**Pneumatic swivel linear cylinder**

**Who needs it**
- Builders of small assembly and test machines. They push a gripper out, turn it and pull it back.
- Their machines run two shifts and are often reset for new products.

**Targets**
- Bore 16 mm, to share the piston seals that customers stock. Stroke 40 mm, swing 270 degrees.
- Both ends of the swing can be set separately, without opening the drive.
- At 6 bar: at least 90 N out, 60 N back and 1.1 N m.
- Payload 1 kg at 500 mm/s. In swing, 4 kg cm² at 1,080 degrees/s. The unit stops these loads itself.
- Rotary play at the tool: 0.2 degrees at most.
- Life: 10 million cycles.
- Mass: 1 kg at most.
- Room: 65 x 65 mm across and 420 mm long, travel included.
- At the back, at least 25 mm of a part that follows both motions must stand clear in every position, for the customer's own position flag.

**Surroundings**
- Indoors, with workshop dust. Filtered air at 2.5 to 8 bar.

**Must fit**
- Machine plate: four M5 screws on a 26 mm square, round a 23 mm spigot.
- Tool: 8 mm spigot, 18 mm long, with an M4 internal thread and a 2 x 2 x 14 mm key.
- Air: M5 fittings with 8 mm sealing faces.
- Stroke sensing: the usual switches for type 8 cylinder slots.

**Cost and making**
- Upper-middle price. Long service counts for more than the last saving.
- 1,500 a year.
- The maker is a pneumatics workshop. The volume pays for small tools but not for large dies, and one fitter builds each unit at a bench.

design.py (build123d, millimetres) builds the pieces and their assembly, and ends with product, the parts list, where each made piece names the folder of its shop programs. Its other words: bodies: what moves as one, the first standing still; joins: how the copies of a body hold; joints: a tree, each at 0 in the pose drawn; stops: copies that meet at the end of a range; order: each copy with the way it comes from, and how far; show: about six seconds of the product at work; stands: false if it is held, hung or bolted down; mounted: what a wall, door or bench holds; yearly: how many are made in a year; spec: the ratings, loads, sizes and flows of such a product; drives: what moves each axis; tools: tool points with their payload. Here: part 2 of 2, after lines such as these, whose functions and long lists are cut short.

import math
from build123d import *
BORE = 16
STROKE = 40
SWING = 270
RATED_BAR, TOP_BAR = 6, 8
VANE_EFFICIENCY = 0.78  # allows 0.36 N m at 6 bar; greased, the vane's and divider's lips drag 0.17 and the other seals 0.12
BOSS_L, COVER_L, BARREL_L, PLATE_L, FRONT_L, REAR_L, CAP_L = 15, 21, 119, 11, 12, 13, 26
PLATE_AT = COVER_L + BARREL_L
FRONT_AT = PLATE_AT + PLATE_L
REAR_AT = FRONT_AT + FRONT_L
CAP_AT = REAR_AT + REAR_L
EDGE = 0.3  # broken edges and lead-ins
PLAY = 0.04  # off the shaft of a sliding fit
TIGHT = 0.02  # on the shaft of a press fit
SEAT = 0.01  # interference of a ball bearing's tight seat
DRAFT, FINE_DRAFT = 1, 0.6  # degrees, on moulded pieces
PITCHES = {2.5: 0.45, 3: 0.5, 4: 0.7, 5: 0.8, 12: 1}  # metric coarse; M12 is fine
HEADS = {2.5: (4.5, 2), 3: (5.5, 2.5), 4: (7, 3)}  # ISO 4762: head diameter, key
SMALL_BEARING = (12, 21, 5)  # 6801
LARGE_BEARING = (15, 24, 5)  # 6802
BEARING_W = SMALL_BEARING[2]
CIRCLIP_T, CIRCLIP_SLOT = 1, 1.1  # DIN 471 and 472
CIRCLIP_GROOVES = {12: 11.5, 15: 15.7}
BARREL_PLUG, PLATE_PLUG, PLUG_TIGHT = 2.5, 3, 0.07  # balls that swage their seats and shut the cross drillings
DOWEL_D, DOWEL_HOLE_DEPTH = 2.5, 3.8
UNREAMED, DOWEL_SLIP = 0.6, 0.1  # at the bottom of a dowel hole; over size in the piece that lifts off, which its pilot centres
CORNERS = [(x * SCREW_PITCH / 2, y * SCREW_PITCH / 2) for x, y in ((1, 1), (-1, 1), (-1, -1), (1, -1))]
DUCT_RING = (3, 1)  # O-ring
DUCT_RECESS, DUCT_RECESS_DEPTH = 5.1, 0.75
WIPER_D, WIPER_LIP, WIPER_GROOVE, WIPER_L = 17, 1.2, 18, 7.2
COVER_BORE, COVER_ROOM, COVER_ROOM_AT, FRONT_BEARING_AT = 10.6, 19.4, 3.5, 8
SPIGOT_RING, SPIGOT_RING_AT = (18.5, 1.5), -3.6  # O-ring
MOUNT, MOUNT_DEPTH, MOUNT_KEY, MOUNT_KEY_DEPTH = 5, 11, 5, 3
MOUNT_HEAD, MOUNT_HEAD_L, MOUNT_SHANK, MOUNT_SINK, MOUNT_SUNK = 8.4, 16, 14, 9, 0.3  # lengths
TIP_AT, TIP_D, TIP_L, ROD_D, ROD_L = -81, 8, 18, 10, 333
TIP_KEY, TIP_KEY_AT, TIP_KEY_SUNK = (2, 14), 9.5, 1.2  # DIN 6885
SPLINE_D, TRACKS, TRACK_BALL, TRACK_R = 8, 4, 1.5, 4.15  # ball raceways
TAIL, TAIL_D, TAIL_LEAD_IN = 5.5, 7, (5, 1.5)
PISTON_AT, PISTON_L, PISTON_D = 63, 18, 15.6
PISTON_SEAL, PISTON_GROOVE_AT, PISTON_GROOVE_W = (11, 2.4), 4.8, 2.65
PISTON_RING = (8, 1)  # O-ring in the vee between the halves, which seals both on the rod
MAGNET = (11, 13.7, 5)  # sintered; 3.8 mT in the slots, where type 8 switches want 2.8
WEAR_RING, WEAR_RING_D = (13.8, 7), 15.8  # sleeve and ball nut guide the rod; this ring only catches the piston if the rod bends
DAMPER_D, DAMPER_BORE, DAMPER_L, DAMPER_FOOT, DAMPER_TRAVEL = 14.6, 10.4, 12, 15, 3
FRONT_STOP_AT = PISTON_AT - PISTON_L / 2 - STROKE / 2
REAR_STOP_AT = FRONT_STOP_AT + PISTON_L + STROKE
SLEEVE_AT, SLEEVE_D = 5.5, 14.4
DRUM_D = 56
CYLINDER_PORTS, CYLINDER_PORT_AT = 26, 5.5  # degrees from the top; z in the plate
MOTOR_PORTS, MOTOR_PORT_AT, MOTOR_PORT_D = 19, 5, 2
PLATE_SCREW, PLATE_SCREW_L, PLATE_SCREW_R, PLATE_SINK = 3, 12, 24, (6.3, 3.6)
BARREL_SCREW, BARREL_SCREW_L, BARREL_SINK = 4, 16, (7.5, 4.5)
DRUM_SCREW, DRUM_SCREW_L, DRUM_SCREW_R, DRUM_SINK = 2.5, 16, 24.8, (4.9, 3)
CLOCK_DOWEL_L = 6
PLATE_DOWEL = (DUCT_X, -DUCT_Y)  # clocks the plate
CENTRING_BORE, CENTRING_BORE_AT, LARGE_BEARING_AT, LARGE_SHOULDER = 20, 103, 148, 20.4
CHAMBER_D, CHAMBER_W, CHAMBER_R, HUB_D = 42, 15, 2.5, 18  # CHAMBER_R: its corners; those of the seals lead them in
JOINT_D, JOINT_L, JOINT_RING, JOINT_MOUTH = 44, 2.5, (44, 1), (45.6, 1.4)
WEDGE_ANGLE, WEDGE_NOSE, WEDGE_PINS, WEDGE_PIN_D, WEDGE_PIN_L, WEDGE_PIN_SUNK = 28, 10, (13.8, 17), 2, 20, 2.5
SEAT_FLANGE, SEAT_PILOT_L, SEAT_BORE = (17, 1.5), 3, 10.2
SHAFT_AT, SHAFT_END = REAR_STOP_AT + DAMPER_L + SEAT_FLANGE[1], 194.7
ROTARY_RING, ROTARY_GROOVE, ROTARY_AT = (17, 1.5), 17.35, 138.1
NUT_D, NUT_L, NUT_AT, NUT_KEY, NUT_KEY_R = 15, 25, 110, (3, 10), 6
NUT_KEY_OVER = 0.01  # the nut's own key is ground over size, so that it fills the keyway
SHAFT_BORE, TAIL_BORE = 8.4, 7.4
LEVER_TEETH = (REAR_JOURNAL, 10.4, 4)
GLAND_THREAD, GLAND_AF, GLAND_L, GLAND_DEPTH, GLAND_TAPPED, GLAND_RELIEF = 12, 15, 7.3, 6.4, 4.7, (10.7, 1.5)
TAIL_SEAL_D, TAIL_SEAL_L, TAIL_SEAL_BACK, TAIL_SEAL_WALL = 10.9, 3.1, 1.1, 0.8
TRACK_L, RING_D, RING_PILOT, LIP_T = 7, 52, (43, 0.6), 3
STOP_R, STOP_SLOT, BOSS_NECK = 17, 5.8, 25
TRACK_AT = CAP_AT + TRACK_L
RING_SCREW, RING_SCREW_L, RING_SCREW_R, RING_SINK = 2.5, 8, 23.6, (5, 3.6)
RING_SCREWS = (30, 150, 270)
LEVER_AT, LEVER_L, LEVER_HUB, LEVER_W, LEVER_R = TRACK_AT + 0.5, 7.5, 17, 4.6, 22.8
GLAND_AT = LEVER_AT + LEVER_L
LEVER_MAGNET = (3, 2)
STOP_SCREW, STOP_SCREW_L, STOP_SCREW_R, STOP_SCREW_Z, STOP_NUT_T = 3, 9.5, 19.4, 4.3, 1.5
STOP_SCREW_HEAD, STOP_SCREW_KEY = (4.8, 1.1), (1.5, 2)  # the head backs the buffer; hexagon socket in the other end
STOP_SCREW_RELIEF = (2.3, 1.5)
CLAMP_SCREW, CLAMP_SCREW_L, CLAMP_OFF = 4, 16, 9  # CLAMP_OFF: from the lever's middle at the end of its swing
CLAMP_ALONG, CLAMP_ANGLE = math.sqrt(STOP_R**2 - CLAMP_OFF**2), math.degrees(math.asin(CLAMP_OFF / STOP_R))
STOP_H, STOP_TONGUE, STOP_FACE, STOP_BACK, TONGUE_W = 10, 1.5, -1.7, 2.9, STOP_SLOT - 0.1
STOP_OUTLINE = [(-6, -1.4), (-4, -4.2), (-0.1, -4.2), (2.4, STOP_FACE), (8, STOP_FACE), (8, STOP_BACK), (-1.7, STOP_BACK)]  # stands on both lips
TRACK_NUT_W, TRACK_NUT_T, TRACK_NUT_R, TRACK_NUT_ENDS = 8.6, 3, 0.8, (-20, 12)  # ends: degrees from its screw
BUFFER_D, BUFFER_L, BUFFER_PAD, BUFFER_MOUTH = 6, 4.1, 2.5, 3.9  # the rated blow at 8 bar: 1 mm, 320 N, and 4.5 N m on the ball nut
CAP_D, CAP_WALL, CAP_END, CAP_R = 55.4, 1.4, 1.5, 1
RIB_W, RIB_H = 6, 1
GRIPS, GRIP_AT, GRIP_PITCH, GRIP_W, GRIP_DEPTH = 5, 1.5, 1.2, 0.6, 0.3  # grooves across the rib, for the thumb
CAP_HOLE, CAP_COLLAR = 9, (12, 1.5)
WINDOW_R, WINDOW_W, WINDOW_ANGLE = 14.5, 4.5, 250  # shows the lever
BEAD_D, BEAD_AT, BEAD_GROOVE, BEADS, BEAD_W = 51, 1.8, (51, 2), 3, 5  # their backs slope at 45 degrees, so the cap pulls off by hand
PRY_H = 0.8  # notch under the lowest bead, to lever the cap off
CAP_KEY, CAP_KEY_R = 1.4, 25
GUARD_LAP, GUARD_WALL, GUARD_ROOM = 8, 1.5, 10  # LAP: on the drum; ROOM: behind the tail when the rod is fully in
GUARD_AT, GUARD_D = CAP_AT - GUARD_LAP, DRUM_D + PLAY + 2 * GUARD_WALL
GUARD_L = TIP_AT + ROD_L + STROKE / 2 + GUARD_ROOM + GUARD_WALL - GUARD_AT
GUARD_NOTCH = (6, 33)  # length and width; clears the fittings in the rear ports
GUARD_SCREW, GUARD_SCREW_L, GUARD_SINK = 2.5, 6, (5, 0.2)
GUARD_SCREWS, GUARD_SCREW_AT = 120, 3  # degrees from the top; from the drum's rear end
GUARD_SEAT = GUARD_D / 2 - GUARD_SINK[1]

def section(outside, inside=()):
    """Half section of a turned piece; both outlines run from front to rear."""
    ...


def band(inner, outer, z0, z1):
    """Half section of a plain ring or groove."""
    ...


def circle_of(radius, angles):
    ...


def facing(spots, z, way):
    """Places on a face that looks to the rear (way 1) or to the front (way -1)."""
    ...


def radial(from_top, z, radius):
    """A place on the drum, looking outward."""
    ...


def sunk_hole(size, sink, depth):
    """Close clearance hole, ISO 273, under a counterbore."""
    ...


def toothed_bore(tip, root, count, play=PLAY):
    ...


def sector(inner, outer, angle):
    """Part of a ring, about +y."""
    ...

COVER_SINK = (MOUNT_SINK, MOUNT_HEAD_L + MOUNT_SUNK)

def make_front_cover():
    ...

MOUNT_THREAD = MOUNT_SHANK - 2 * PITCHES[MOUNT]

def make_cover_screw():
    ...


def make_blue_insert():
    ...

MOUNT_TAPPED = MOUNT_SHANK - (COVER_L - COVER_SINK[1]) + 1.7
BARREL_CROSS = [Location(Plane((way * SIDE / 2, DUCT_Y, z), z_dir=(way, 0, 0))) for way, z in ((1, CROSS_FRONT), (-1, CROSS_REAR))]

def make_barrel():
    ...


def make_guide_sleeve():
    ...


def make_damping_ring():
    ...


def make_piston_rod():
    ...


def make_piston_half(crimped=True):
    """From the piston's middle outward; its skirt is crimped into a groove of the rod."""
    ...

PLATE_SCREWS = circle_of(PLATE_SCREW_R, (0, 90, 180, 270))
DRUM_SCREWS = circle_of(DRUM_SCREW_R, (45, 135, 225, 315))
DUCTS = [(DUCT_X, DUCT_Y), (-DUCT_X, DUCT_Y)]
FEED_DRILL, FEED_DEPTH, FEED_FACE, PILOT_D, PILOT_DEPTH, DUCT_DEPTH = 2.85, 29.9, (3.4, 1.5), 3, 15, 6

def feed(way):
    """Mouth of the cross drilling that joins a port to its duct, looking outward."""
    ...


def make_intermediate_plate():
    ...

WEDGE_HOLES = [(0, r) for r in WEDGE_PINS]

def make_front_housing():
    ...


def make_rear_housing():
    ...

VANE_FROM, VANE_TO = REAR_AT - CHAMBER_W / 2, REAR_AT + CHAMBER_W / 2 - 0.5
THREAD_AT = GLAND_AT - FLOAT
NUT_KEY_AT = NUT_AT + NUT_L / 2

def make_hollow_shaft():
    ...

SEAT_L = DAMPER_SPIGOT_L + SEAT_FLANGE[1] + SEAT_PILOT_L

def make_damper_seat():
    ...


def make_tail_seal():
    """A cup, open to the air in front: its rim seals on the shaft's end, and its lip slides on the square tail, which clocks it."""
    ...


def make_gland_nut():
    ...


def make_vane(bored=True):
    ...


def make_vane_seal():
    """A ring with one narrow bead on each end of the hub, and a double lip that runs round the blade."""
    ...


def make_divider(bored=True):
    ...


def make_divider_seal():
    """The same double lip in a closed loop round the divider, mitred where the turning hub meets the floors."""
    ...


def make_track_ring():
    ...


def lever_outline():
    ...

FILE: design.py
def make_stop_lever():
    with BuildPart() as lever:
        extrude(lever_outline(), LEVER_L, dir=(0, 0, 1))
        extrude(toothed_bore(*LEVER_TEETH), LEVER_L, dir=(0, 0, 1), mode=Mode.SUBTRACT)
        with Locations((0, -LEVER_R, LEVER_L)):
            Hole(LEVER_MAGNET[0] / 2 + TIGHT, LEVER_MAGNET[1])
    return lever.part


def stop_thread(hand):
    """Mouth of the adjusting screw's thread, in the back of a stop."""
    return Location(Plane((STOP_SCREW_R - CLAMP_ALONG, hand * STOP_BACK, STOP_SCREW_Z), z_dir=(0, hand, 0)))


def make_stop(hand):
    """About its clamp screw: x along the lever at the end of its swing, y away from it (hand 1) or toward it (-1)."""
    outline = [(x, hand * y) for x, y in STOP_OUTLINE][::hand]
    with BuildPart() as stop:
        with BuildSketch():
            Polygon(*outline, align=None)
        extrude(amount=STOP_H)
        with BuildSketch():  # tongue that runs in the track
            with Locations((-CLAMP_ALONG, -hand * CLAMP_OFF)):
                Circle(STOP_R + TONGUE_W / 2)
                Circle(STOP_R - TONGUE_W / 2, mode=Mode.SUBTRACT)
            Polygon(*outline, align=None, mode=Mode.INTERSECT)
        extrude(amount=-STOP_TONGUE)
        Hole((CLAMP_SCREW + 0.2) / 2)
        with Locations(stop_thread(hand)):
            Hole(STOP_SCREW / 2)
    return stop.part


def make_left_stop():
    return make_stop(1)


def make_right_stop():
    with BuildPart() as stop:
        add(mirror(make_stop(1), about=Plane.XZ, mode=Mode.PRIVATE))
    return stop.part


def track_nut_outline():
    """About its screw, with x outward."""
    with BuildSketch() as outline:
        with Locations(Location((-STOP_R, 0, 0), (0, 0, sum(TRACK_NUT_ENDS) / 2 - 90))):
            add(sector(STOP_R - TRACK_NUT_W / 2, STOP_R + TRACK_NUT_W / 2, TRACK_NUT_ENDS[1] - TRACK_NUT_ENDS[0]))
        fillet(outline.vertices(), TRACK_NUT_R)
    return outline.sketch


def make_track_nut():
    """The two lie with their short ends together, one turned over."""
    with BuildPart() as nut:
        extrude(track_nut_outline(), TRACK_NUT_T / 2, both=True)
        Hole(CLAMP_SCREW / 2)
    return nut.part


STOP_SCREW_OUTSIDE = [(STOP_SCREW_HEAD[0], 0, EDGE), STOP_SCREW_HEAD, (STOP_SCREW, STOP_SCREW_HEAD[1]), (STOP_SCREW, STOP_SCREW_L, 0.35)]
STOP_SCREW_THREAD = STOP_SCREW_L - STOP_SCREW_HEAD[1] - STOP_SCREW_RELIEF[1]
BUFFER_POCKET = [(STOP_SCREW_HEAD[0], BUFFER_PAD), (STOP_SCREW_HEAD[0], BUFFER_PAD + STOP_SCREW_HEAD[1]), (BUFFER_MOUTH, BUFFER_PAD + STOP_SCREW_HEAD[1]), (BUFFER_MOUTH, BUFFER_L)]


def make_adjusting_screw():
    with BuildPart() as screw:
        revolve(section(STOP_SCREW_OUTSIDE, [(0, 0), (0, STOP_SCREW_L)]))
        revolve(band(STOP_SCREW_RELIEF[0], BUFFER_D, STOP_SCREW_HEAD[1], STOP_SCREW_L - STOP_SCREW_THREAD), mode=Mode.SUBTRACT)
        with BuildSketch(Plane.XY.offset(STOP_SCREW_L)):
            RegularPolygon((STOP_SCREW_KEY[0] + PLAY) / 2, 6, major_radius=False)
        extrude(amount=-STOP_SCREW_KEY[1], mode=Mode.SUBTRACT)
    return screw.part


def make_buffer():
    """Snaps over the adjusting screw's head."""
    with BuildPart() as buffer:
        revolve(section([(BUFFER_D - 0.1, 0, 0.4), (BUFFER_D, BUFFER_L)], [(0, 0), (0, BUFFER_PAD), *BUFFER_POCKET]))
    return buffer.part


def cap_at(z, wall=0):
    """The cap's diameter at z, with its draft."""
    return CAP_D - 2 * (wall + z * math.tan(math.radians(FINE_DRAFT)))


def cap_skin():
    with BuildPart() as skin:
        Cone(cap_at(0) / 2, cap_at(CAP_L) / 2, CAP_L, align=(Align.CENTER, Align.CENTER, Align.MIN))
        fillet(skin.edges().sort_by(Axis.Z)[-1], CAP_R)
        with BuildSketch():
            Rectangle(RIB_W, CAP_D / 2 + RIB_H, align=(Align.CENTER, Align.MIN))
        extrude(amount=CAP_L, taper=FINE_DRAFT)
        with BuildSketch(Plane.YZ):
            with Locations(*[(CAP_D / 2 + RIB_H, GRIP_AT + k * GRIP_PITCH) for k in range(GRIPS)]):
                Rectangle(2 * GRIP_DEPTH, GRIP_W)
        extrude(amount=RIB_W, both=True, mode=Mode.SUBTRACT)
    return skin.part


def cap_room():
    """The hollow, less the snap beads, the collar and the rib that carries the middle and keys the cap."""
    floor = CAP_L - CAP_END
    foot, crest = BEAD_AT - 0.9, BEAD_AT + BEAD_GROOVE[1] / 2 - (RING_D - BEAD_D) / 2
    back = crest + (CAP_D - BEAD_D) / 2
    collar = [(CAP_COLLAR[0] + 0.1, floor), (CAP_COLLAR[0], floor - CAP_COLLAR[1]), (0, floor - CAP_COLLAR[1])]
    with BuildPart() as beads:
        revolve(section([(CAP_D, foot), (CAP_D, back)], [(cap_at(0, CAP_WALL), foot), (BEAD_D, crest - 0.3), (BEAD_D, crest)]))
        with BuildSketch():
            with PolarLocations(CAP_D / 2, BEADS, 180 / BEADS):
                Rectangle(BEAD_W, BEAD_W)
        extrude(amount=CAP_L, mode=Mode.INTERSECT)
    with BuildPart() as room:
        revolve(section([(cap_at(0, CAP_WALL), 0), (cap_at(floor, CAP_WALL), floor), *collar], [(0, 0)]))
        fillet(room.edges().group_by(Axis.Z)[-1].filter_by(GeomType.CIRCLE), 0.4)
        add(beads.part, mode=Mode.SUBTRACT)
        with BuildSketch():
            with PolarLocations(CAP_D / 2, 1, -180 / BEADS):
                Rectangle(BEAD_W, BEAD_W)
        extrude(amount=PRY_H)
        with BuildSketch(Plane.XY.offset(floor)):
            with Locations((0, CAP_KEY_R)):
                Rectangle(CAP_KEY + 0.2, CAP_D / 2 - CAP_KEY_R, align=(Align.CENTER, Align.MIN))
        extrude(amount=TRACK_L - LIP_T - floor, taper=FINE_DRAFT, mode=Mode.SUBTRACT)
        with BuildSketch(Plane.XY.offset(floor)):
            with Locations((0, CAP_HOLE / 2 + 1)):
                Rectangle(CAP_KEY - 0.4, CAP_KEY_R - CAP_HOLE / 2, align=(Align.CENTER, Align.MIN))
        extrude(amount=0.2 - CAP_COLLAR[1], mode=Mode.SUBTRACT)
    return room.part


def cap_openings():
    with BuildPart() as openings:
        with BuildSketch(Plane.XY.offset(CAP_L - CAP_END)):
            with BuildLine(mode=Mode.PRIVATE) as arc:
                CenterArc((0, 0), WINDOW_R, 270 - WINDOW_ANGLE / 2, WINDOW_ANGLE)
            SlotArc(arc.edge(), WINDOW_W)
        extrude(amount=CAP_END, dir=(0, 0, 1))
        with Locations((0, 0, CAP_L)):
            Cone(CAP_HOLE / 2, CAP_HOLE / 2 + 0.1, CAP_END + CAP_COLLAR[1], align=(Align.CENTER, Align.CENTER, Align.MAX))
    return openings.part


def make_cap():
    with BuildPart() as cap:
        add(cap_skin())
        add(cap_room(), mode=Mode.SUBTRACT)
        add(cap_openings(), mode=Mode.SUBTRACT)
    return cap.part


def make_tail_guard():
    """A cup, open to the front; its slot clears the cap's rib and lets the mouth spring over the drum."""
    narrower = 2 * (GUARD_L - GUARD_LAP) * math.tan(math.radians(FINE_DRAFT))
    bore, floor = GUARD_D - 2 * GUARD_WALL, GUARD_L - GUARD_WALL
    with BuildPart() as guard:
        revolve(section([(GUARD_D, 0), (GUARD_D, GUARD_LAP), (GUARD_D - narrower, GUARD_L, 1), (0, GUARD_L)],
                        [(bore, 0, EDGE), (bore, GUARD_LAP), (bore - narrower, floor), (0, floor)]))
        with BuildSketch(Plane((0, 0, 0), x_dir=(0, 0, 1), z_dir=(0, 1, 0))):
            Rectangle(*GUARD_NOTCH, align=(Align.MIN, Align.CENTER))
            Rectangle(GUARD_LAP + CAP_L + 0.5, RIB_W + 1, align=(Align.MIN, Align.CENTER))
        extrude(amount=GUARD_D, mode=Mode.SUBTRACT)
        with Locations(*[radial(way * GUARD_SCREWS, GUARD_LAP - GUARD_SCREW_AT, GUARD_D / 2) for way in (1, -1)]):
            sunk_hole(GUARD_SCREW, GUARD_SINK, 2 * GUARD_WALL)
    return guard.part


# ---- Bought parts

def make_cap_screw(size, length):
    head, key = HEADS[size]
    with BuildPart() as screw:
        revolve(section([(size, -length, 0.12 * size), (size, 0), (head, 0), (head, size, 0.1 * size)], [(0, -length), (0, size)]))
        with BuildSketch(Plane.XY.offset(size)):
            RegularPolygon(key / 2, 6, major_radius=False)
        extrude(amount=-0.55 * size, mode=Mode.SUBTRACT)
    return screw.part


def make_locknut():
    with BuildPart() as nut:
        with BuildSketch():
            RegularPolygon(HEADS[STOP_SCREW][0] / 2, 6, major_radius=False)
            Circle(STOP_SCREW / 2, mode=Mode.SUBTRACT)
        extrude(amount=STOP_NUT_T)
    return nut.part


def make_pin(d, length):
    with BuildPart() as pin:
        revolve(section([(d, 0, 0.25), (d, length, 0.25)], [(0, 0), (0, length)]))
    return pin.part


def make_plug(d):
    with BuildPart() as ball:
        Sphere(d / 2)
    return ball.part


def make_o_ring(bore, cord):
    with BuildPart() as ring:
        Torus((bore + cord) / 2, cord / 2)
    return ring.part


def make_inner_ring(bore, outside, width):
    with BuildPart() as ring:
        revolve(section([(bore + 2.9, 0), (bore + 2.9, width)], [(bore, 0, EDGE), (bore, width, EDGE)]))
    return ring.part


def make_outer_ring(bore, outside, width):
    """With its balls and shields."""
    with BuildPart() as ring:
        revolve(section([(outside, 0, EDGE), (outside, width, EDGE)], [(bore + 3.4, 0), (bore + 3.4, width)]))
    return ring.part


def make_shaft_circlip(size):
    inner, lug, back, wide, gap = CIRCLIP_GROOVES[size] / 2, 3.3, 1.8, 3.2, size / 4
    with BuildPart() as ring:
        with BuildSketch():
            with Locations((0, 0.2 * back)):
                Circle(inner + 0.8 * back)
            with Locations((0, -0.6 * inner)):
                Rectangle(gap + 2 * wide, inner + lug, align=(Align.CENTER, Align.MAX))
            Circle(inner + lug, mode=Mode.INTERSECT)
            Circle(inner, mode=Mode.SUBTRACT)
            Rectangle(gap, inner + 2 * lug, align=(Align.CENTER, Align.MAX), mode=Mode.SUBTRACT)
            with Locations(*circle_of(inner + lug / 2, (247, 293))):
                Circle(0.75, mode=Mode.SUBTRACT)
        extrude(amount=CIRCLIP_T)
    return ring.part


def make_bore_circlip():
    outer, lug, back, wide, gap = CIRCLIP_GROOVES[NUT_D] / 2, 3.5, 2, 3, 4.2
    with BuildPart() as ring:
        with BuildSketch():
            Circle(outer)
            with Locations((0, -0.2 * back)):
                Circle(outer - 0.8 * back, mode=Mode.SUBTRACT)
            with Locations((0, lug - outer + 0.5)):
                Rectangle(gap + 2 * wide, lug, align=(Align.CENTER, Align.MAX))
            Circle(outer, mode=Mode.INTERSECT)
            Rectangle(gap, 2 * outer, align=(Align.CENTER, Align.MAX), mode=Mode.SUBTRACT)
            with Locations(*circle_of(outer - 1.5, (237, 303))):
                Circle(0.75, mode=Mode.SUBTRACT)
        extrude(amount=CIRCLIP_T)
    return ring.part


def make_key(width, length, over=0):
    with BuildPart() as key:
        with BuildSketch():
            SlotOverall(length, width + over)
        extrude(amount=width)
        chamfer(key.edges().filter_by(Plane.XY), 0.2)
    return key.part


def make_ball_nut():
    """Ball spline nut, preloaded on its rod by ball grade; of its four circuits only the loaded runs are drawn"""
    with BuildPart() as nut:
        revolve(section([(NUT_D - SEAT, 0, 0.5), (NUT_D - SEAT, NUT_L, 0.5)], [(SHAFT_BORE, 0, EDGE), (SHAFT_BORE, NUT_L, EDGE)]))
        with Locations(*[(0, 0, NUT_L / 2 + k * (TRACK_BALL + 0.1)) for k in range(-5, 6)]):
            with PolarLocations(TRACK_R, TRACKS):
                Sphere(TRACK_BALL / 2, rotation=(0, 90, 0))
        with BuildSketch(Plane((0, NUT_KEY_R, NUT_L / 2), x_dir=(0, 0, 1), z_dir=(0, 1, 0))):
            SlotOverall(NUT_KEY[1], NUT_KEY[0])
        extrude(amount=NUT_KEY[0], mode=Mode.SUBTRACT)
    return nut.part


def make_wiper():
    """Rod seal and wiper in one, from the boss's face."""
    lip, heel = WIPER_L - 0.8, WIPER_L - 3
    outside = [(ROD_D + 0.6, -1.2), (12.6, 0.6), (14, 0.6), (14.6, -0.2), (WIPER_D - 0.1, -0.2), (WIPER_D - 0.1, WIPER_LIP),
               (WIPER_GROOVE, WIPER_LIP), (WIPER_GROOVE, heel), (WIPER_GROOVE + 0.6, lip), (16.6, WIPER_L), (15.2, heel)]
    inside = [(ROD_D - 0.4, -1.2), (ROD_D + 0.2, 0.8), (ROD_D + 0.2, heel), (ROD_D - 0.6, lip), (11.4, WIPER_L), (12.8, heel)]
    with BuildPart() as wiper:
        revolve(section(outside, inside))
    return wiper.part


def make_piston_seal():
    root, length = PISTON_SEAL
    with BuildPart() as seal:
        revolve(section([(PISTON_D, 0), (BORE + 0.5, length - 0.4), (15.2, length), (14, 1)], [(root, 0), (root - 0.3, length - 0.4), (12, length), (12.9, 1)]))
    return seal.part


def make_wear_ring():
    with BuildPart() as ring:
        with BuildSketch():
            Circle(WEAR_RING_D / 2)
            Circle(WEAR_RING[0] / 2, mode=Mode.SUBTRACT)
            Rectangle(1, BORE, align=(Align.CENTER, Align.MIN), mode=Mode.SUBTRACT)
        extrude(amount=WEAR_RING[1] / 2, both=True)
    return ring.part


def make_piston_magnet():
    with BuildPart() as magnet:
        revolve(section([(MAGNET[1], -MAGNET[2] / 2), (MAGNET[1], MAGNET[2] / 2)], [(MAGNET[0], -MAGNET[2] / 2, 0.2), (MAGNET[0], MAGNET[2] / 2, 0.2)]))
    return magnet.part


# ---- Assembly

HEIGHT = GUARD_D / 2
AXIS = Location(Plane((0, 0, HEIGHT), x_dir=(-1, 0, 0), z_dir=(0, 1, 0)))
FORWARD = Rot(180, 0, 0)


def at(station, spot=(0, 0), turn=0):
    return AXIS * Location((*spot, station), (0, 0, turn))


def point(station, spot=(0, 0)):
    return list(at(station, spot).position)


def outward(place):
    return list(Plane(place).z_dir)


def stop_place(hand):
    """A stop's clamp screw, set for the full swing."""
    return at(TRACK_AT, turn=hand * SWING / 2 - 90) * Pos(CLAMP_ALONG, hand * CLAMP_OFF)


def stop_screw_place(hand, off):
    """On the adjusting screw, at off from the lever's middle, looking away from the lever."""
    return stop_place(hand) * Location(Plane((STOP_SCREW_R - CLAMP_ALONG, hand * (off - CLAMP_OFF), STOP_SCREW_Z), x_dir=(0, 0, 1), z_dir=(0, hand, 0)))


HANDS = (1, -1)
BARREL_PLUGS = [at(COVER_L) * mouth * Pos(0, 0, -BARREL_PLUG / 2 - 0.1) for mouth in BARREL_CROSS]
PLATE_PLUGS = [at(PLATE_AT) * feed(way) * Pos(0, 0, -FEED_FACE[1] - PLATE_PLUG / 3) for way in HANDS]
GUARD_PLACES = [at(CAP_AT - GUARD_SCREW_AT) * radial(way * GUARD_SCREWS, 0, GUARD_SEAT) for way in HANDS]
KEY_DOWN, KEY_UP = (Location(Plane((0, 0, 0), x_dir=(0, 0, 1), z_dir=(0, way, 0))) for way in (-1, 1))

if __name__ == "__main__":
    small_inner, small_outer = make_inner_ring(*SMALL_BEARING), make_outer_ring(*SMALL_BEARING)
    cover_screw, piston_half, piston_seal, damping_ring = make_cover_screw(), make_piston_half(), make_piston_seal(), make_damping_ring()
    assembly = Compound(children=[
        at(COVER_L) * make_barrel(),  # Barrel-1
        at(0) * make_front_cover(),  # Front cover-1
        *[at(COVER_SINK[1], spot) * FORWARD * cover_screw for spot in CORNERS],  # Cover screw
        at(0) * make_blue_insert(),  # Blue insert-1
        at(-BOSS_L) * make_wiper(),  # Rod wiper seal-1
        at(COVER_L + SPIGOT_RING_AT) * make_o_ring(*SPIGOT_RING),  # Barrel O-ring-1
        at(COVER_L - DUCT_RECESS_DEPTH / 2, DUCTS[0]) * make_o_ring(*DUCT_RING),  # Duct O-ring-1
        *[at(PLATE_AT + DUCT_RECESS_DEPTH / 2, spot) * make_o_ring(*DUCT_RING) for spot in DUCTS],  # Duct O-ring
        *[place * make_plug(BARREL_PLUG) for place in BARREL_PLUGS],  # Barrel plug
        *[place * make_plug(PLATE_PLUG) for place in PLATE_PLUGS],  # Plate plug
        at(SLEEVE_AT) * make_guide_sleeve(),  # Guide sleeve-1
        *[at(station) * small_inner for station in (FRONT_BEARING_AT, TRACK_AT - BEARING_W)],  # Small bearing inner ring
        *[at(station) * small_outer for station in (FRONT_BEARING_AT, TRACK_AT - BEARING_W)],  # Small bearing outer ring
        at(FRONT_BEARING_AT - CIRCLIP_T) * make_shaft_circlip(SMALL_BEARING[0]),  # Sleeve circlip-1
        at(FRONT_STOP_AT - DAMPER_L) * damping_ring,  # Damping ring-1
        at(REAR_STOP_AT + DAMPER_L) * FORWARD * damping_ring,  # Damping ring-2
        at(TIP_AT) * make_piston_rod(),  # Piston rod-1
        at(TIP_AT + TIP_KEY_AT, (0, TIP_KEY_SUNK - TIP_D / 2)) * KEY_DOWN * make_key(*TIP_KEY),  # Tool key-1
        at(PISTON_AT) * FORWARD * piston_half,  # Piston half-1
        at(PISTON_AT) * piston_half,  # Piston half-2
        at(PISTON_AT - PISTON_GROOVE_AT) * FORWARD * piston_seal,  # Piston seal-1
        at(PISTON_AT + PISTON_GROOVE_AT) * piston_seal,  # Piston seal-2
        at(PISTON_AT) * make_o_ring(*PISTON_RING),  # Piston O-ring-1
        at(PISTON_AT) * make_piston_magnet(),  # Piston magnet-1
        at(PISTON_AT) * make_wear_ring(),  # Wear ring-1
        at(PLATE_AT) * make_intermediate_plate(),  # Intermediate plate-1
        at(PLATE_AT - DOWEL_HOLE_DEPTH + UNREAMED, PLATE_DOWEL) * make_pin(DOWEL_D, CLOCK_DOWEL_L),  # Plate dowel-1
        *[at(FRONT_AT - BARREL_SINK[1], spot) * make_cap_screw(BARREL_SCREW, BARREL_SCREW_L) for spot in CORNERS],  # Barrel screw
        *[at(PLATE_AT + PLATE_SINK[1], spot) * FORWARD * make_cap_screw(PLATE_SCREW, PLATE_SCREW_L) for spot in PLATE_SCREWS],  # Plate screw
        at(FRONT_AT) * make_front_housing(),  # Front housing-1
        at(REAR_AT) * make_rear_housing(),  # Rear housing-1
        at(REAR_AT - JOINT_MOUTH[1] / 2) * make_o_ring(*JOINT_RING),  # Housing O-ring-1
        at(REAR_AT - DOWEL_HOLE_DEPTH + UNREAMED, (0, DRUM_SCREW_R)) * make_pin(DOWEL_D, CLOCK_DOWEL_L),  # Housing dowel-1
        *[at(CAP_AT - DRUM_SINK[1], spot) * make_cap_screw(DRUM_SCREW, DRUM_SCREW_L) for spot in DRUM_SCREWS],  # Drum screw
        at(REAR_AT) * make_divider(),  # Divider-1
        at(REAR_AT) * make_divider_seal(),  # Divider seal-1
        *[at(VANE_FROM - WEDGE_PIN_SUNK, spot) * make_pin(WEDGE_PIN_D, WEDGE_PIN_L) for spot in WEDGE_HOLES],  # Divider dowel
        at(REAR_AT) * make_vane(),  # Vane-1
        at(REAR_AT) * make_vane_seal(),  # Vane seal-1
        at(SHAFT_AT) * make_hollow_shaft(),  # Hollow shaft-1
        at(LARGE_BEARING_AT) * make_inner_ring(*LARGE_BEARING),  # Large bearing inner ring-1
        at(LARGE_BEARING_AT) * make_outer_ring(*LARGE_BEARING),  # Large bearing outer ring-1
        at(ROTARY_AT) * make_o_ring(*ROTARY_RING),  # Rotary O-ring-1
        at(GLAND_AT + GLAND_DEPTH - TAIL_SEAL_L) * make_tail_seal(),  # Tail seal-1
        at(NUT_AT) * make_ball_nut(),  # Ball spline nut-1
        at(NUT_KEY_AT, (0, NUT_KEY_R)) * KEY_UP * make_key(*NUT_KEY, NUT_KEY_OVER),  # Nut key-1
        at(NUT_AT - CIRCLIP_T) * make_bore_circlip(),  # Nut circlip-1
        at(SHAFT_AT + SEAT_PILOT_L - SEAT_L) * make_damper_seat(),  # Damper seat-1
        at(LEVER_AT) * make_stop_lever(),  # Stop lever-1
        at(GLAND_AT - LEVER_MAGNET[1], (0, -LEVER_R)) * make_pin(*LEVER_MAGNET),  # Lever magnet-1
        at(GLAND_AT) * make_gland_nut(),  # Gland nut-1
        at(CAP_AT) * make_track_ring(),  # Track ring-1
        *[at(TRACK_AT - RING_SINK[1], spot) * make_cap_screw(RING_SCREW, RING_SCREW_L) for spot in circle_of(RING_SCREW_R, RING_SCREWS)],  # Ring screw
        stop_place(1) * make_left_stop(),  # Left stop-1
        stop_place(-1) * make_right_stop(),  # Right stop-1
        *[stop_place(hand) * Location((0, 0, -LIP_T - TRACK_NUT_T / 2), (0, 0, hand * CLAMP_ANGLE)) * Rot(90 - 90 * hand, 0, 0) * make_track_nut() for hand in HANDS],  # Track nut
        *[stop_place(hand) * Pos(0, 0, STOP_H) * make_cap_screw(CLAMP_SCREW, CLAMP_SCREW_L) for hand in HANDS],  # Clamp screw
        *[stop_screw_place(hand, LEVER_W / 2 + BUFFER_PAD) * make_adjusting_screw() for hand in HANDS],  # Adjusting screw
        *[stop_screw_place(hand, CLAMP_OFF + STOP_BACK) * make_locknut() for hand in HANDS],  # Locknut
        *[stop_screw_place(hand, LEVER_W / 2) * make_buffer() for hand in HANDS],  # Buffer
        at(CAP_AT) * make_cap(),  # Cap-1
        at(GUARD_AT) * make_tail_guard(),  # Tail guard-1
        *[place * make_cap_screw(GUARD_SCREW, GUARD_SCREW_L) for place in GUARD_PLACES],  # Guard screw
    ])


def copies(name, count):
    return [f"{name}-{k + 1}" for k in range(count)]


def made(name, material, finish, **more):
    return {name: {"folder": name.lower().replace(" ", "_"), "material": material, "finish": finish, **more}}


def thread(size, place, depth, male=False):
    """A planned thread, from a place on a face into the piece."""
    return {"male": male, "d": size, "pitch": PITCHES[size], "from": list(place.position), "to": list((place * Pos(0, 0, -depth)).position)}


def from_front(*names, travel=40):
    return {"put": list(names), "from": [0, -1, 0], "travel": travel}


def from_rear(*names, travel=40):
    return {"put": list(names), "from": [0, 1, 0], "travel": travel}


def from_side(name, way, travel=15):
    return {"put": [name], "from": way, "travel": travel}


def stop_group(k, name):
    way = outward(stop_screw_place(HANDS[k - 1], 0))
    return {"group": name, "steps": [{"put": [f"{name.capitalize()}-1"]}, from_side(f"Adjusting screw-{k}", [-v for v in way]),
                                     from_side(f"Locknut-{k}", way), from_side(f"Buffer-{k}", [-v for v in way])]}


def air(port, chamber):
    return {"of": "air", "bar": TOP_BAR, "in": list(port.position), "out": chamber}


def vane_torque(bar):
    return VANE_EFFICIENCY * bar / 10 * CHAMBER_W * (CHAMBER_D**2 - HUB_D**2) / 8 / 1000


def push(bar):
    return bar / 10 * (math.pi / 4 * BORE**2 - TAIL**2)


def pull(bar):
    return bar / 10 * math.pi / 4 * (BORE**2 - ROD_D**2)


ALUMINIUM, PROFILE, ANODISED = "aluminium 6061-T6", "aluminium 6063-T6", "natural anodised aluminium"
ROD_STEEL = "bearing steel 100Cr6"
# All TPU pieces are of 85 Shore A, E about 20 MPa; the seals are greased for life
SEAL_FINISH, NBR = "#c9a24a plastic", {"material": "rubber NBR", "finish": "black rubber"}
CLIP = {"material": "spring steel", "finish": "blackened spring steel"}

product = {
    "name": "Pneumatic swivel and linear unit, bore 16, stroke 40, 270 degrees",
    "yearly": 1500,
    "pieces": {
        **made("Barrel", PROFILE, ANODISED, threads=[thread(MOUNT, place, MOUNT_TAPPED) for place in facing(CORNERS, 0, -1)]),
        **made("Front cover", PROFILE, ANODISED),
        **made("Cover screw", "free-cutting steel 11SMnPb30", "zinc steel", threads=[thread(MOUNT, Pos(0, 0, MOUNT_THREAD - MOUNT_SHANK), MOUNT_THREAD, male=True)]),
        **made("Blue insert", "acetal (POM)", "#0a96dc plastic"),
        **made("Guide sleeve", "phosphor bronze", "bronze"),
        **made("Damping ring", "TPU", SEAL_FINISH),
        **made("Piston rod", ROD_STEEL, "chrome"),
        **made("Piston half", ALUMINIUM, "aluminium", set=True),
        **made("Intermediate plate", ALUMINIUM, ANODISED),
        **made("Front housing", ALUMINIUM, ANODISED),
        **made("Rear housing", ALUMINIUM, ANODISED),
        **made("Hollow shaft", "alloy steel 42CrMo4", "steel", threads=[thread(GLAND_THREAD, Pos(0, 0, SHAFT_END - SHAFT_AT), SHAFT_END - THREAD_AT, male=True)]),
        **made("Gland nut", ALUMINIUM, "aluminium", threads=[thread(GLAND_THREAD, facing([(0, 0)], 0, -1)[0], GLAND_TAPPED)]),  # set in threadlocker
        **made("Damper seat", ALUMINIUM, "aluminium"),
        **made("Tail seal", "TPU", SEAL_FINISH),
        **made("Vane", "PA6-GF30", "dark grey plastic"),
        **made("Vane seal", "TPU", SEAL_FINISH),
        **made("Divider", "PA6-GF30", "dark grey plastic"),
        **made("Divider seal", "TPU", SEAL_FINISH),
        **made("Track ring", ALUMINIUM, ANODISED),
        **made("Stop lever", "aluminium 7075-T6", "aluminium"),
        **made("Left stop", "steel C45", "zinc steel", threads=[thread(STOP_SCREW, stop_thread(1), STOP_BACK - STOP_FACE)]),
        **made("Right stop", "steel C45", "zinc steel", threads=[thread(STOP_SCREW, stop_thread(-1), STOP_BACK - STOP_FACE)]),
        **made("Adjusting screw", "free-cutting steel 11SMnPb30", "zinc steel", threads=[thread(STOP_SCREW, Pos(0, 0, STOP_SCREW_L), STOP_SCREW_THREAD, male=True)]),
        **made("Track nut", "alloy steel 42CrMo4", "zinc steel"),
        **made("Buffer", "TPU", SEAL_FINISH),
        **made("Cap", "PA6", "black plastic"),
        **made("Tail guard", "polycarbonate (PC)", "#d2e1e6 plastic"),
        "Rod wiper seal": {"bought": "pneumatic rod seal and wiper 10 x 18 x 7, polyurethane, 16 bar", "material": "TPU", "finish": "#0a82c8 plastic", "grams": 1.2},
        "Piston seal": {"bought": "pneumatic piston lip seal 16 x 11 x 2.4, polyurethane, 16 bar", "material": "TPU", "finish": SEAL_FINISH, "grams": 0.25},
        "Wear ring": {"bought": "split piston guide ring 15.8 x 13.8 x 7, acetal", "material": "acetal (POM)", "finish": "white plastic", "grams": 0.45},
        "Piston magnet": {"bought": "ring magnet 13.7 x 11 x 5, magnetised along, sintered neodymium N38", "finish": "nickel", "grams": 2},
        "Lever magnet": {"bought": "MAGNET 3x2"},
        "Ball spline nut": {"bought": "ball spline nut 8 x 15 x 25, four preloaded ball circuits, keyway 3, 5.5 N m", "material": "bearing steel 100Cr6", "finish": "steel", "grams": 18},
        "Small bearing inner ring": {"bought": "BEARING 6801"},
        "Small bearing outer ring": {"bought": "BEARING 6801"},
        "Large bearing inner ring": {"bought": "BEARING 6802"},
        "Large bearing outer ring": {"bought": "BEARING 6802"},
        "Barrel O-ring": {"bought": "ORING 18.5x1.5", **NBR},
        "Rotary O-ring": {"bought": "ORING 17x1.5", **NBR},
        "Piston O-ring": {"bought": "ORING 8x1", **NBR},
        "Housing O-ring": {"bought": "ORING 44x1", **NBR},
        "Duct O-ring": {"bought": "ORING 3x1", **NBR},
        "Barrel plug": {"bought": "BALL 2.5"},
        "Plate plug": {"bought": "BALL 3"},
        "Sleeve circlip": {"bought": "shaft circlip DIN 471 12 x 1, groove 11.5 x 1.1", **CLIP, "grams": 0.5},
        "Nut circlip": {"bought": "bore circlip DIN 472 15 x 1, groove 15.7 x 1.1", **CLIP, "grams": 0.57},
        "Tool key": {"bought": "parallel key DIN6885 A 2 x 2 x 14, steel C45", "material": "steel C45", "finish": "bright steel", "grams": 0.42},
        "Nut key": {"bought": "parallel key A 3 x 3 x 10 of the ball spline nut, width +0.006/+0.016, steel C45", "material": "steel C45", "finish": "bright steel", "grams": 0.66},
        "Housing dowel": {"bought": "ISO2338 2.5x6"},
        "Plate dowel": {"bought": "ISO2338 2.5x6"},
        "Divider dowel": {"bought": "hardened dowel pin 2 m6 x 20, steel, ISO 8734", "material": "hardened steel, 60 HRC", "finish": "ground steel", "grams": 0.49},
        "Barrel screw": {"bought": "ISO4762 M4x16", "finish": "zinc steel"},
        "Plate screw": {"bought": "ISO4762 M3x12", "finish": "zinc steel"},
        "Drum screw": {"bought": "ISO4762 M2.5x16", "finish": "zinc steel"},
        "Ring screw": {"bought": "ISO4762 M2.5x8", "finish": "zinc steel"},  # set in threadlocker, since the stops knock
        "Clamp screw": {"bought": "ISO4762 M4x16", "finish": "blackened steel"},  # class 12.9 at 3.3 N m: 4.2 kN; the stop's own face holds 630 N against a blow of 365
        "Locknut": {"bought": "ISO4035 M3"},
        "Guard screw": {"bought": "ISO4762 M2.5x6", "finish": "zinc steel"},
    },
    "bodies": {
        "housing": ["Barrel-1"],
        "rotor": ["Hollow shaft-1", "Vane-1", "Vane seal-1", "Large bearing inner ring-1", "Small bearing inner ring-2", "Rotary O-ring-1", "Tail seal-1",
                  "Ball spline nut-1", "Nut key-1", "Nut circlip-1", "Damper seat-1", "Damping ring-2", "Stop lever-1", "Lever magnet-1", "Gland nut-1"],
        "sleeve": ["Guide sleeve-1", "Small bearing inner ring-1", "Sleeve circlip-1", "Damping ring-1"],
        "rod": ["Piston rod-1", "Tool key-1", *copies("Piston half", 2), *copies("Piston seal", 2), "Piston O-ring-1", "Piston magnet-1", "Wear ring-1"],
    },
    "joins": [
        ["Blue insert-1", "Front cover-1", "snap"], ["Cap-1", "Track ring-1", "snap"], ["Rod wiper seal-1", "Front cover-1", "snap"],
        *[[plug, "Barrel-1", "press"] for plug in copies("Barrel plug", 2)], *[[plug, "Intermediate plate-1", "press"] for plug in copies("Plate plug", 2)],
        ["Piston half-1", "Piston rod-1", "crimp"], ["Piston half-2", "Piston rod-1", "crimp"],
        ["Tool key-1", "Piston rod-1", "press"], ["Plate dowel-1", "Barrel-1", "press"],
        *[[pin, "Front housing-1", "press"] for pin in ("Housing dowel-1", *copies("Divider dowel", 2))],
        ["Vane seal-1", "Vane-1", "overmould"], ["Divider seal-1", "Divider-1", "overmould"],
        ["Small bearing inner ring-1", "Guide sleeve-1", "press"],
        ["Large bearing inner ring-1", "Hollow shaft-1", "press"], ["Small bearing outer ring-2", "Rear housing-1", "press"],
        ["Sleeve circlip-1", "Guide sleeve-1", "snap"], ["Nut circlip-1", "Hollow shaft-1", "snap"],
        ["Nut key-1", "Hollow shaft-1", "press"], ["Damper seat-1", "Hollow shaft-1", "press"],
        ["Damping ring-1", "Guide sleeve-1", "snap"], ["Damping ring-2", "Damper seat-1", "snap"],
        ["Buffer-1", "Adjusting screw-1", "snap"], ["Buffer-2", "Adjusting screw-2", "snap"], ["Lever magnet-1", "Stop lever-1", "glue"],
    ],

    "joints": [
        {"name": "swivel", "type": "hinge", "on": "housing", "moves": "rotor", "at": point(REAR_AT), "axis": [0, 1, 0], "range": [-SWING / 2, SWING / 2]},
        {"name": "stroke", "type": "slide", "on": "rotor", "moves": "rod", "at": point(NUT_KEY_AT), "axis": [0, -1, 0], "range": [-STROKE / 2, STROKE / 2]},
        {"name": "sleeve", "type": "hinge", "on": "housing", "moves": "sleeve", "at": point(FRONT_BEARING_AT + BEARING_W / 2), "axis": [0, 1, 0]},  # only the rod's drag turns it
    ],
    "stops": [  # the swivel's are set for the full swing; both slide round the track for less
        {"joint": "swivel", "at": SWING / 2, "between": ["Stop lever-1", "Buffer-1"]},
        {"joint": "swivel", "at": -SWING / 2, "between": ["Stop lever-1", "Buffer-2"]},
        {"joint": "stroke", "at": STROKE / 2, "between": ["Piston half-1", "Damping ring-1"]},
        {"joint": "stroke", "at": -STROKE / 2, "between": ["Piston half-2", "Damping ring-2"]},
    ],
    # Supply: air at 2.5 to 8 bar from two 5/2 valves outside the unit, which an emergency stop vents. The unit has no electrics.
    # Swivel: the two M5 ports of the rear housing open into the vane chamber, one on each side of the divider.
    # Stroke: the two M5 ports of the plate reach the front chamber by the long duct and the rear chamber by the short one.
    # Feedback: the piston's magnet works the user's switches in the barrel's slots, the lever's those of an optional bracket.
    # There is no brake: two piloted check valves come in the box, one for each stroke line, to hold a hanging load.
    # The cylinder acts from the housing past the swivel, and neither drive moves the other's axis
    "drives": [
        {"joint": "swivel", "by": ["Rear housing-1", "Vane-1"], "rated": round(vane_torque(RATED_BAR), 2), "peak": round(vane_torque(TOP_BAR), 2), "speed": 4 * SWING},
        {"joint": "stroke", "by": ["Barrel-1", "Piston half-2"], "rated": round(pull(RATED_BAR), 1), "peak": round(push(TOP_BAR)), "speed": 500, "with": "swivel"},
    ],
    "tools": [{"on": "Piston rod-1", "at": point(TIP_AT), "payload_kg": 1}],
    "order": [
        {"put": ["Barrel-1"]},
        *[from_side(f"Barrel plug-{k + 1}", outward(place)) for k, place in enumerate(BARREL_PLUGS)],
        {"group": "plate", "steps": [{"put": ["Intermediate plate-1"]}, *[from_side(f"Plate plug-{k + 1}", outward(place)) for k, place in enumerate(PLATE_PLUGS)],
                                     from_front("Duct O-ring-2", "Duct O-ring-3")]},
        from_rear("Plate dowel-1"),
        from_rear("@plate"),
        from_rear(*copies("Barrel screw", 4)),
        {"group": "motor", "steps": [
            {"put": ["Hollow shaft-1"]},
            from_front("Ball spline nut-1"), from_side("Nut key-1", [0, 0, 1]), from_front("Nut circlip-1"),
            from_front("Damper seat-1"), from_front("Damping ring-2"), from_front("Rotary O-ring-1", travel=50),
            from_rear("Large bearing inner ring-1", "Large bearing outer ring-1", travel=60),
            from_rear("Front housing-1", travel=60),
            {"group": "vane", "steps": [{"put": ["Vane-1"]}, from_rear("Vane seal-1")]}, from_rear("@vane", travel=50),
            from_rear(*copies("Divider dowel", 2), "Housing dowel-1", travel=50),
            {"group": "divider", "steps": [{"put": ["Divider-1"]}, from_rear("Divider seal-1")]}, from_rear("@divider", travel=50),
            from_rear("Housing O-ring-1"), from_rear("Rear housing-1"), from_rear(*copies("Drum screw", 4)),
            from_rear("Small bearing inner ring-2", "Small bearing outer ring-2"),
            *[from_side(f"Track nut-{k}", [0, 0, 1], 25) for k in (1, 2)],
            from_rear("Track ring-1"), from_rear(*copies("Ring screw", 3)),
            from_rear("Stop lever-1"), from_rear("Lever magnet-1"),
            stop_group(1, "left stop"), from_rear("@left stop"), stop_group(2, "right stop"), from_rear("@right stop"),
            from_rear(*copies("Clamp screw", 2)),
        ]},
        from_rear("@motor", travel=60),
        from_front(*copies("Plate screw", 4), travel=140),
        {"group": "rod", "steps": [
            {"put": ["Piston rod-1"]}, *[from_rear(name, travel=210) for name in ("Piston half-1", "Piston O-ring-1", "Piston magnet-1", "Wear ring-1", "Piston half-2")],
            from_front("Piston seal-1", travel=160), from_rear("Piston seal-2", travel=210),
        ]},
        from_front("@rod", travel=250),
        from_rear("Tail seal-1", travel=70), from_rear("Gland nut-1", travel=70),
        from_front("Barrel O-ring-1", travel=110),
        {"group": "sleeve", "steps": [{"put": ["Guide sleeve-1"]}, from_front("Small bearing inner ring-1", "Small bearing outer ring-1"),
                                      from_front("Sleeve circlip-1"), from_rear("Damping ring-1")]},
        from_front("@sleeve", travel=130),
        {"group": "cover", "steps": [{"put": ["Front cover-1"]}, from_front("Rod wiper seal-1"), from_rear("Duct O-ring-1")]},
        from_front("@cover", travel=110),
        from_front(*copies("Cover screw", 4), travel=120),
        from_side("Blue insert-1", [0, 0, 1]), from_side("Tool key-1", [0, 0, -1]),
        from_rear("Cap-1", travel=80),
        from_rear("Tail guard-1", travel=100),
        *[from_side(f"Guard screw-{k + 1}", outward(place)) for k, place in enumerate(GUARD_PLACES)],
    ],
    "show": [
        {"move": {"stroke": -STROKE / 2, "swivel": -SWING / 2}, "seconds": 0.8},
        {"move": {"stroke": STROKE / 2}, "seconds": 0.6},
        {"move": {"stroke": -STROKE / 2}, "seconds": 0.6},
        {"move": {"swivel": SWING / 2}, "seconds": 1.2},
        {"move": {"stroke": STROKE / 2}, "seconds": 0.6},
        {"move": {"stroke": -STROKE / 2, "swivel": -SWING / 2}, "seconds": 1.3},
        {"move": {"stroke": 0, "swivel": 0}, "seconds": 0.9},
    ],
    "stands": False,
    "mounted": ["Front cover-1"],
    "spec": {
        "size": [GUARD_D, GUARD_AT + GUARD_L - TIP_AT, GUARD_D],
        "grams": 920,
        "mates": [["Intermediate plate-1", "M5"], ["Rear housing-1", "M5"], ["Piston rod-1", "M4"], ["Cover screw-1", "M5"]],
        "loads": [{"in": "Barrel-1", "bar": TOP_BAR}, {"in": "Rear housing-1", "bar": TOP_BAR},
                  {"joint": "swivel", "newton_metres": round(vane_torque(TOP_BAR), 2)}, {"joint": "stroke", "newtons": round(push(TOP_BAR))}],
        "flows": [
            air(at(PLATE_AT) * radial(CYLINDER_PORTS, CYLINDER_PORT_AT, DRUM_D / 2 - 2), point(FRONT_STOP_AT + 5, (0, (BORE + ROD_D) / 4))),
            air(at(PLATE_AT) * radial(-CYLINDER_PORTS, CYLINDER_PORT_AT, DRUM_D / 2 - 2), point(REAR_STOP_AT - 5, (0, (BORE + ROD_D) / 4))),
            *[air(at(REAR_AT) * radial(way * MOTOR_PORTS, MOTOR_PORT_AT, DRUM_D / 2 - 2), point(REAR_AT, (way * (CHAMBER_D + HUB_D) / 4, 0))) for way in HANDS],
        ],
    },
}
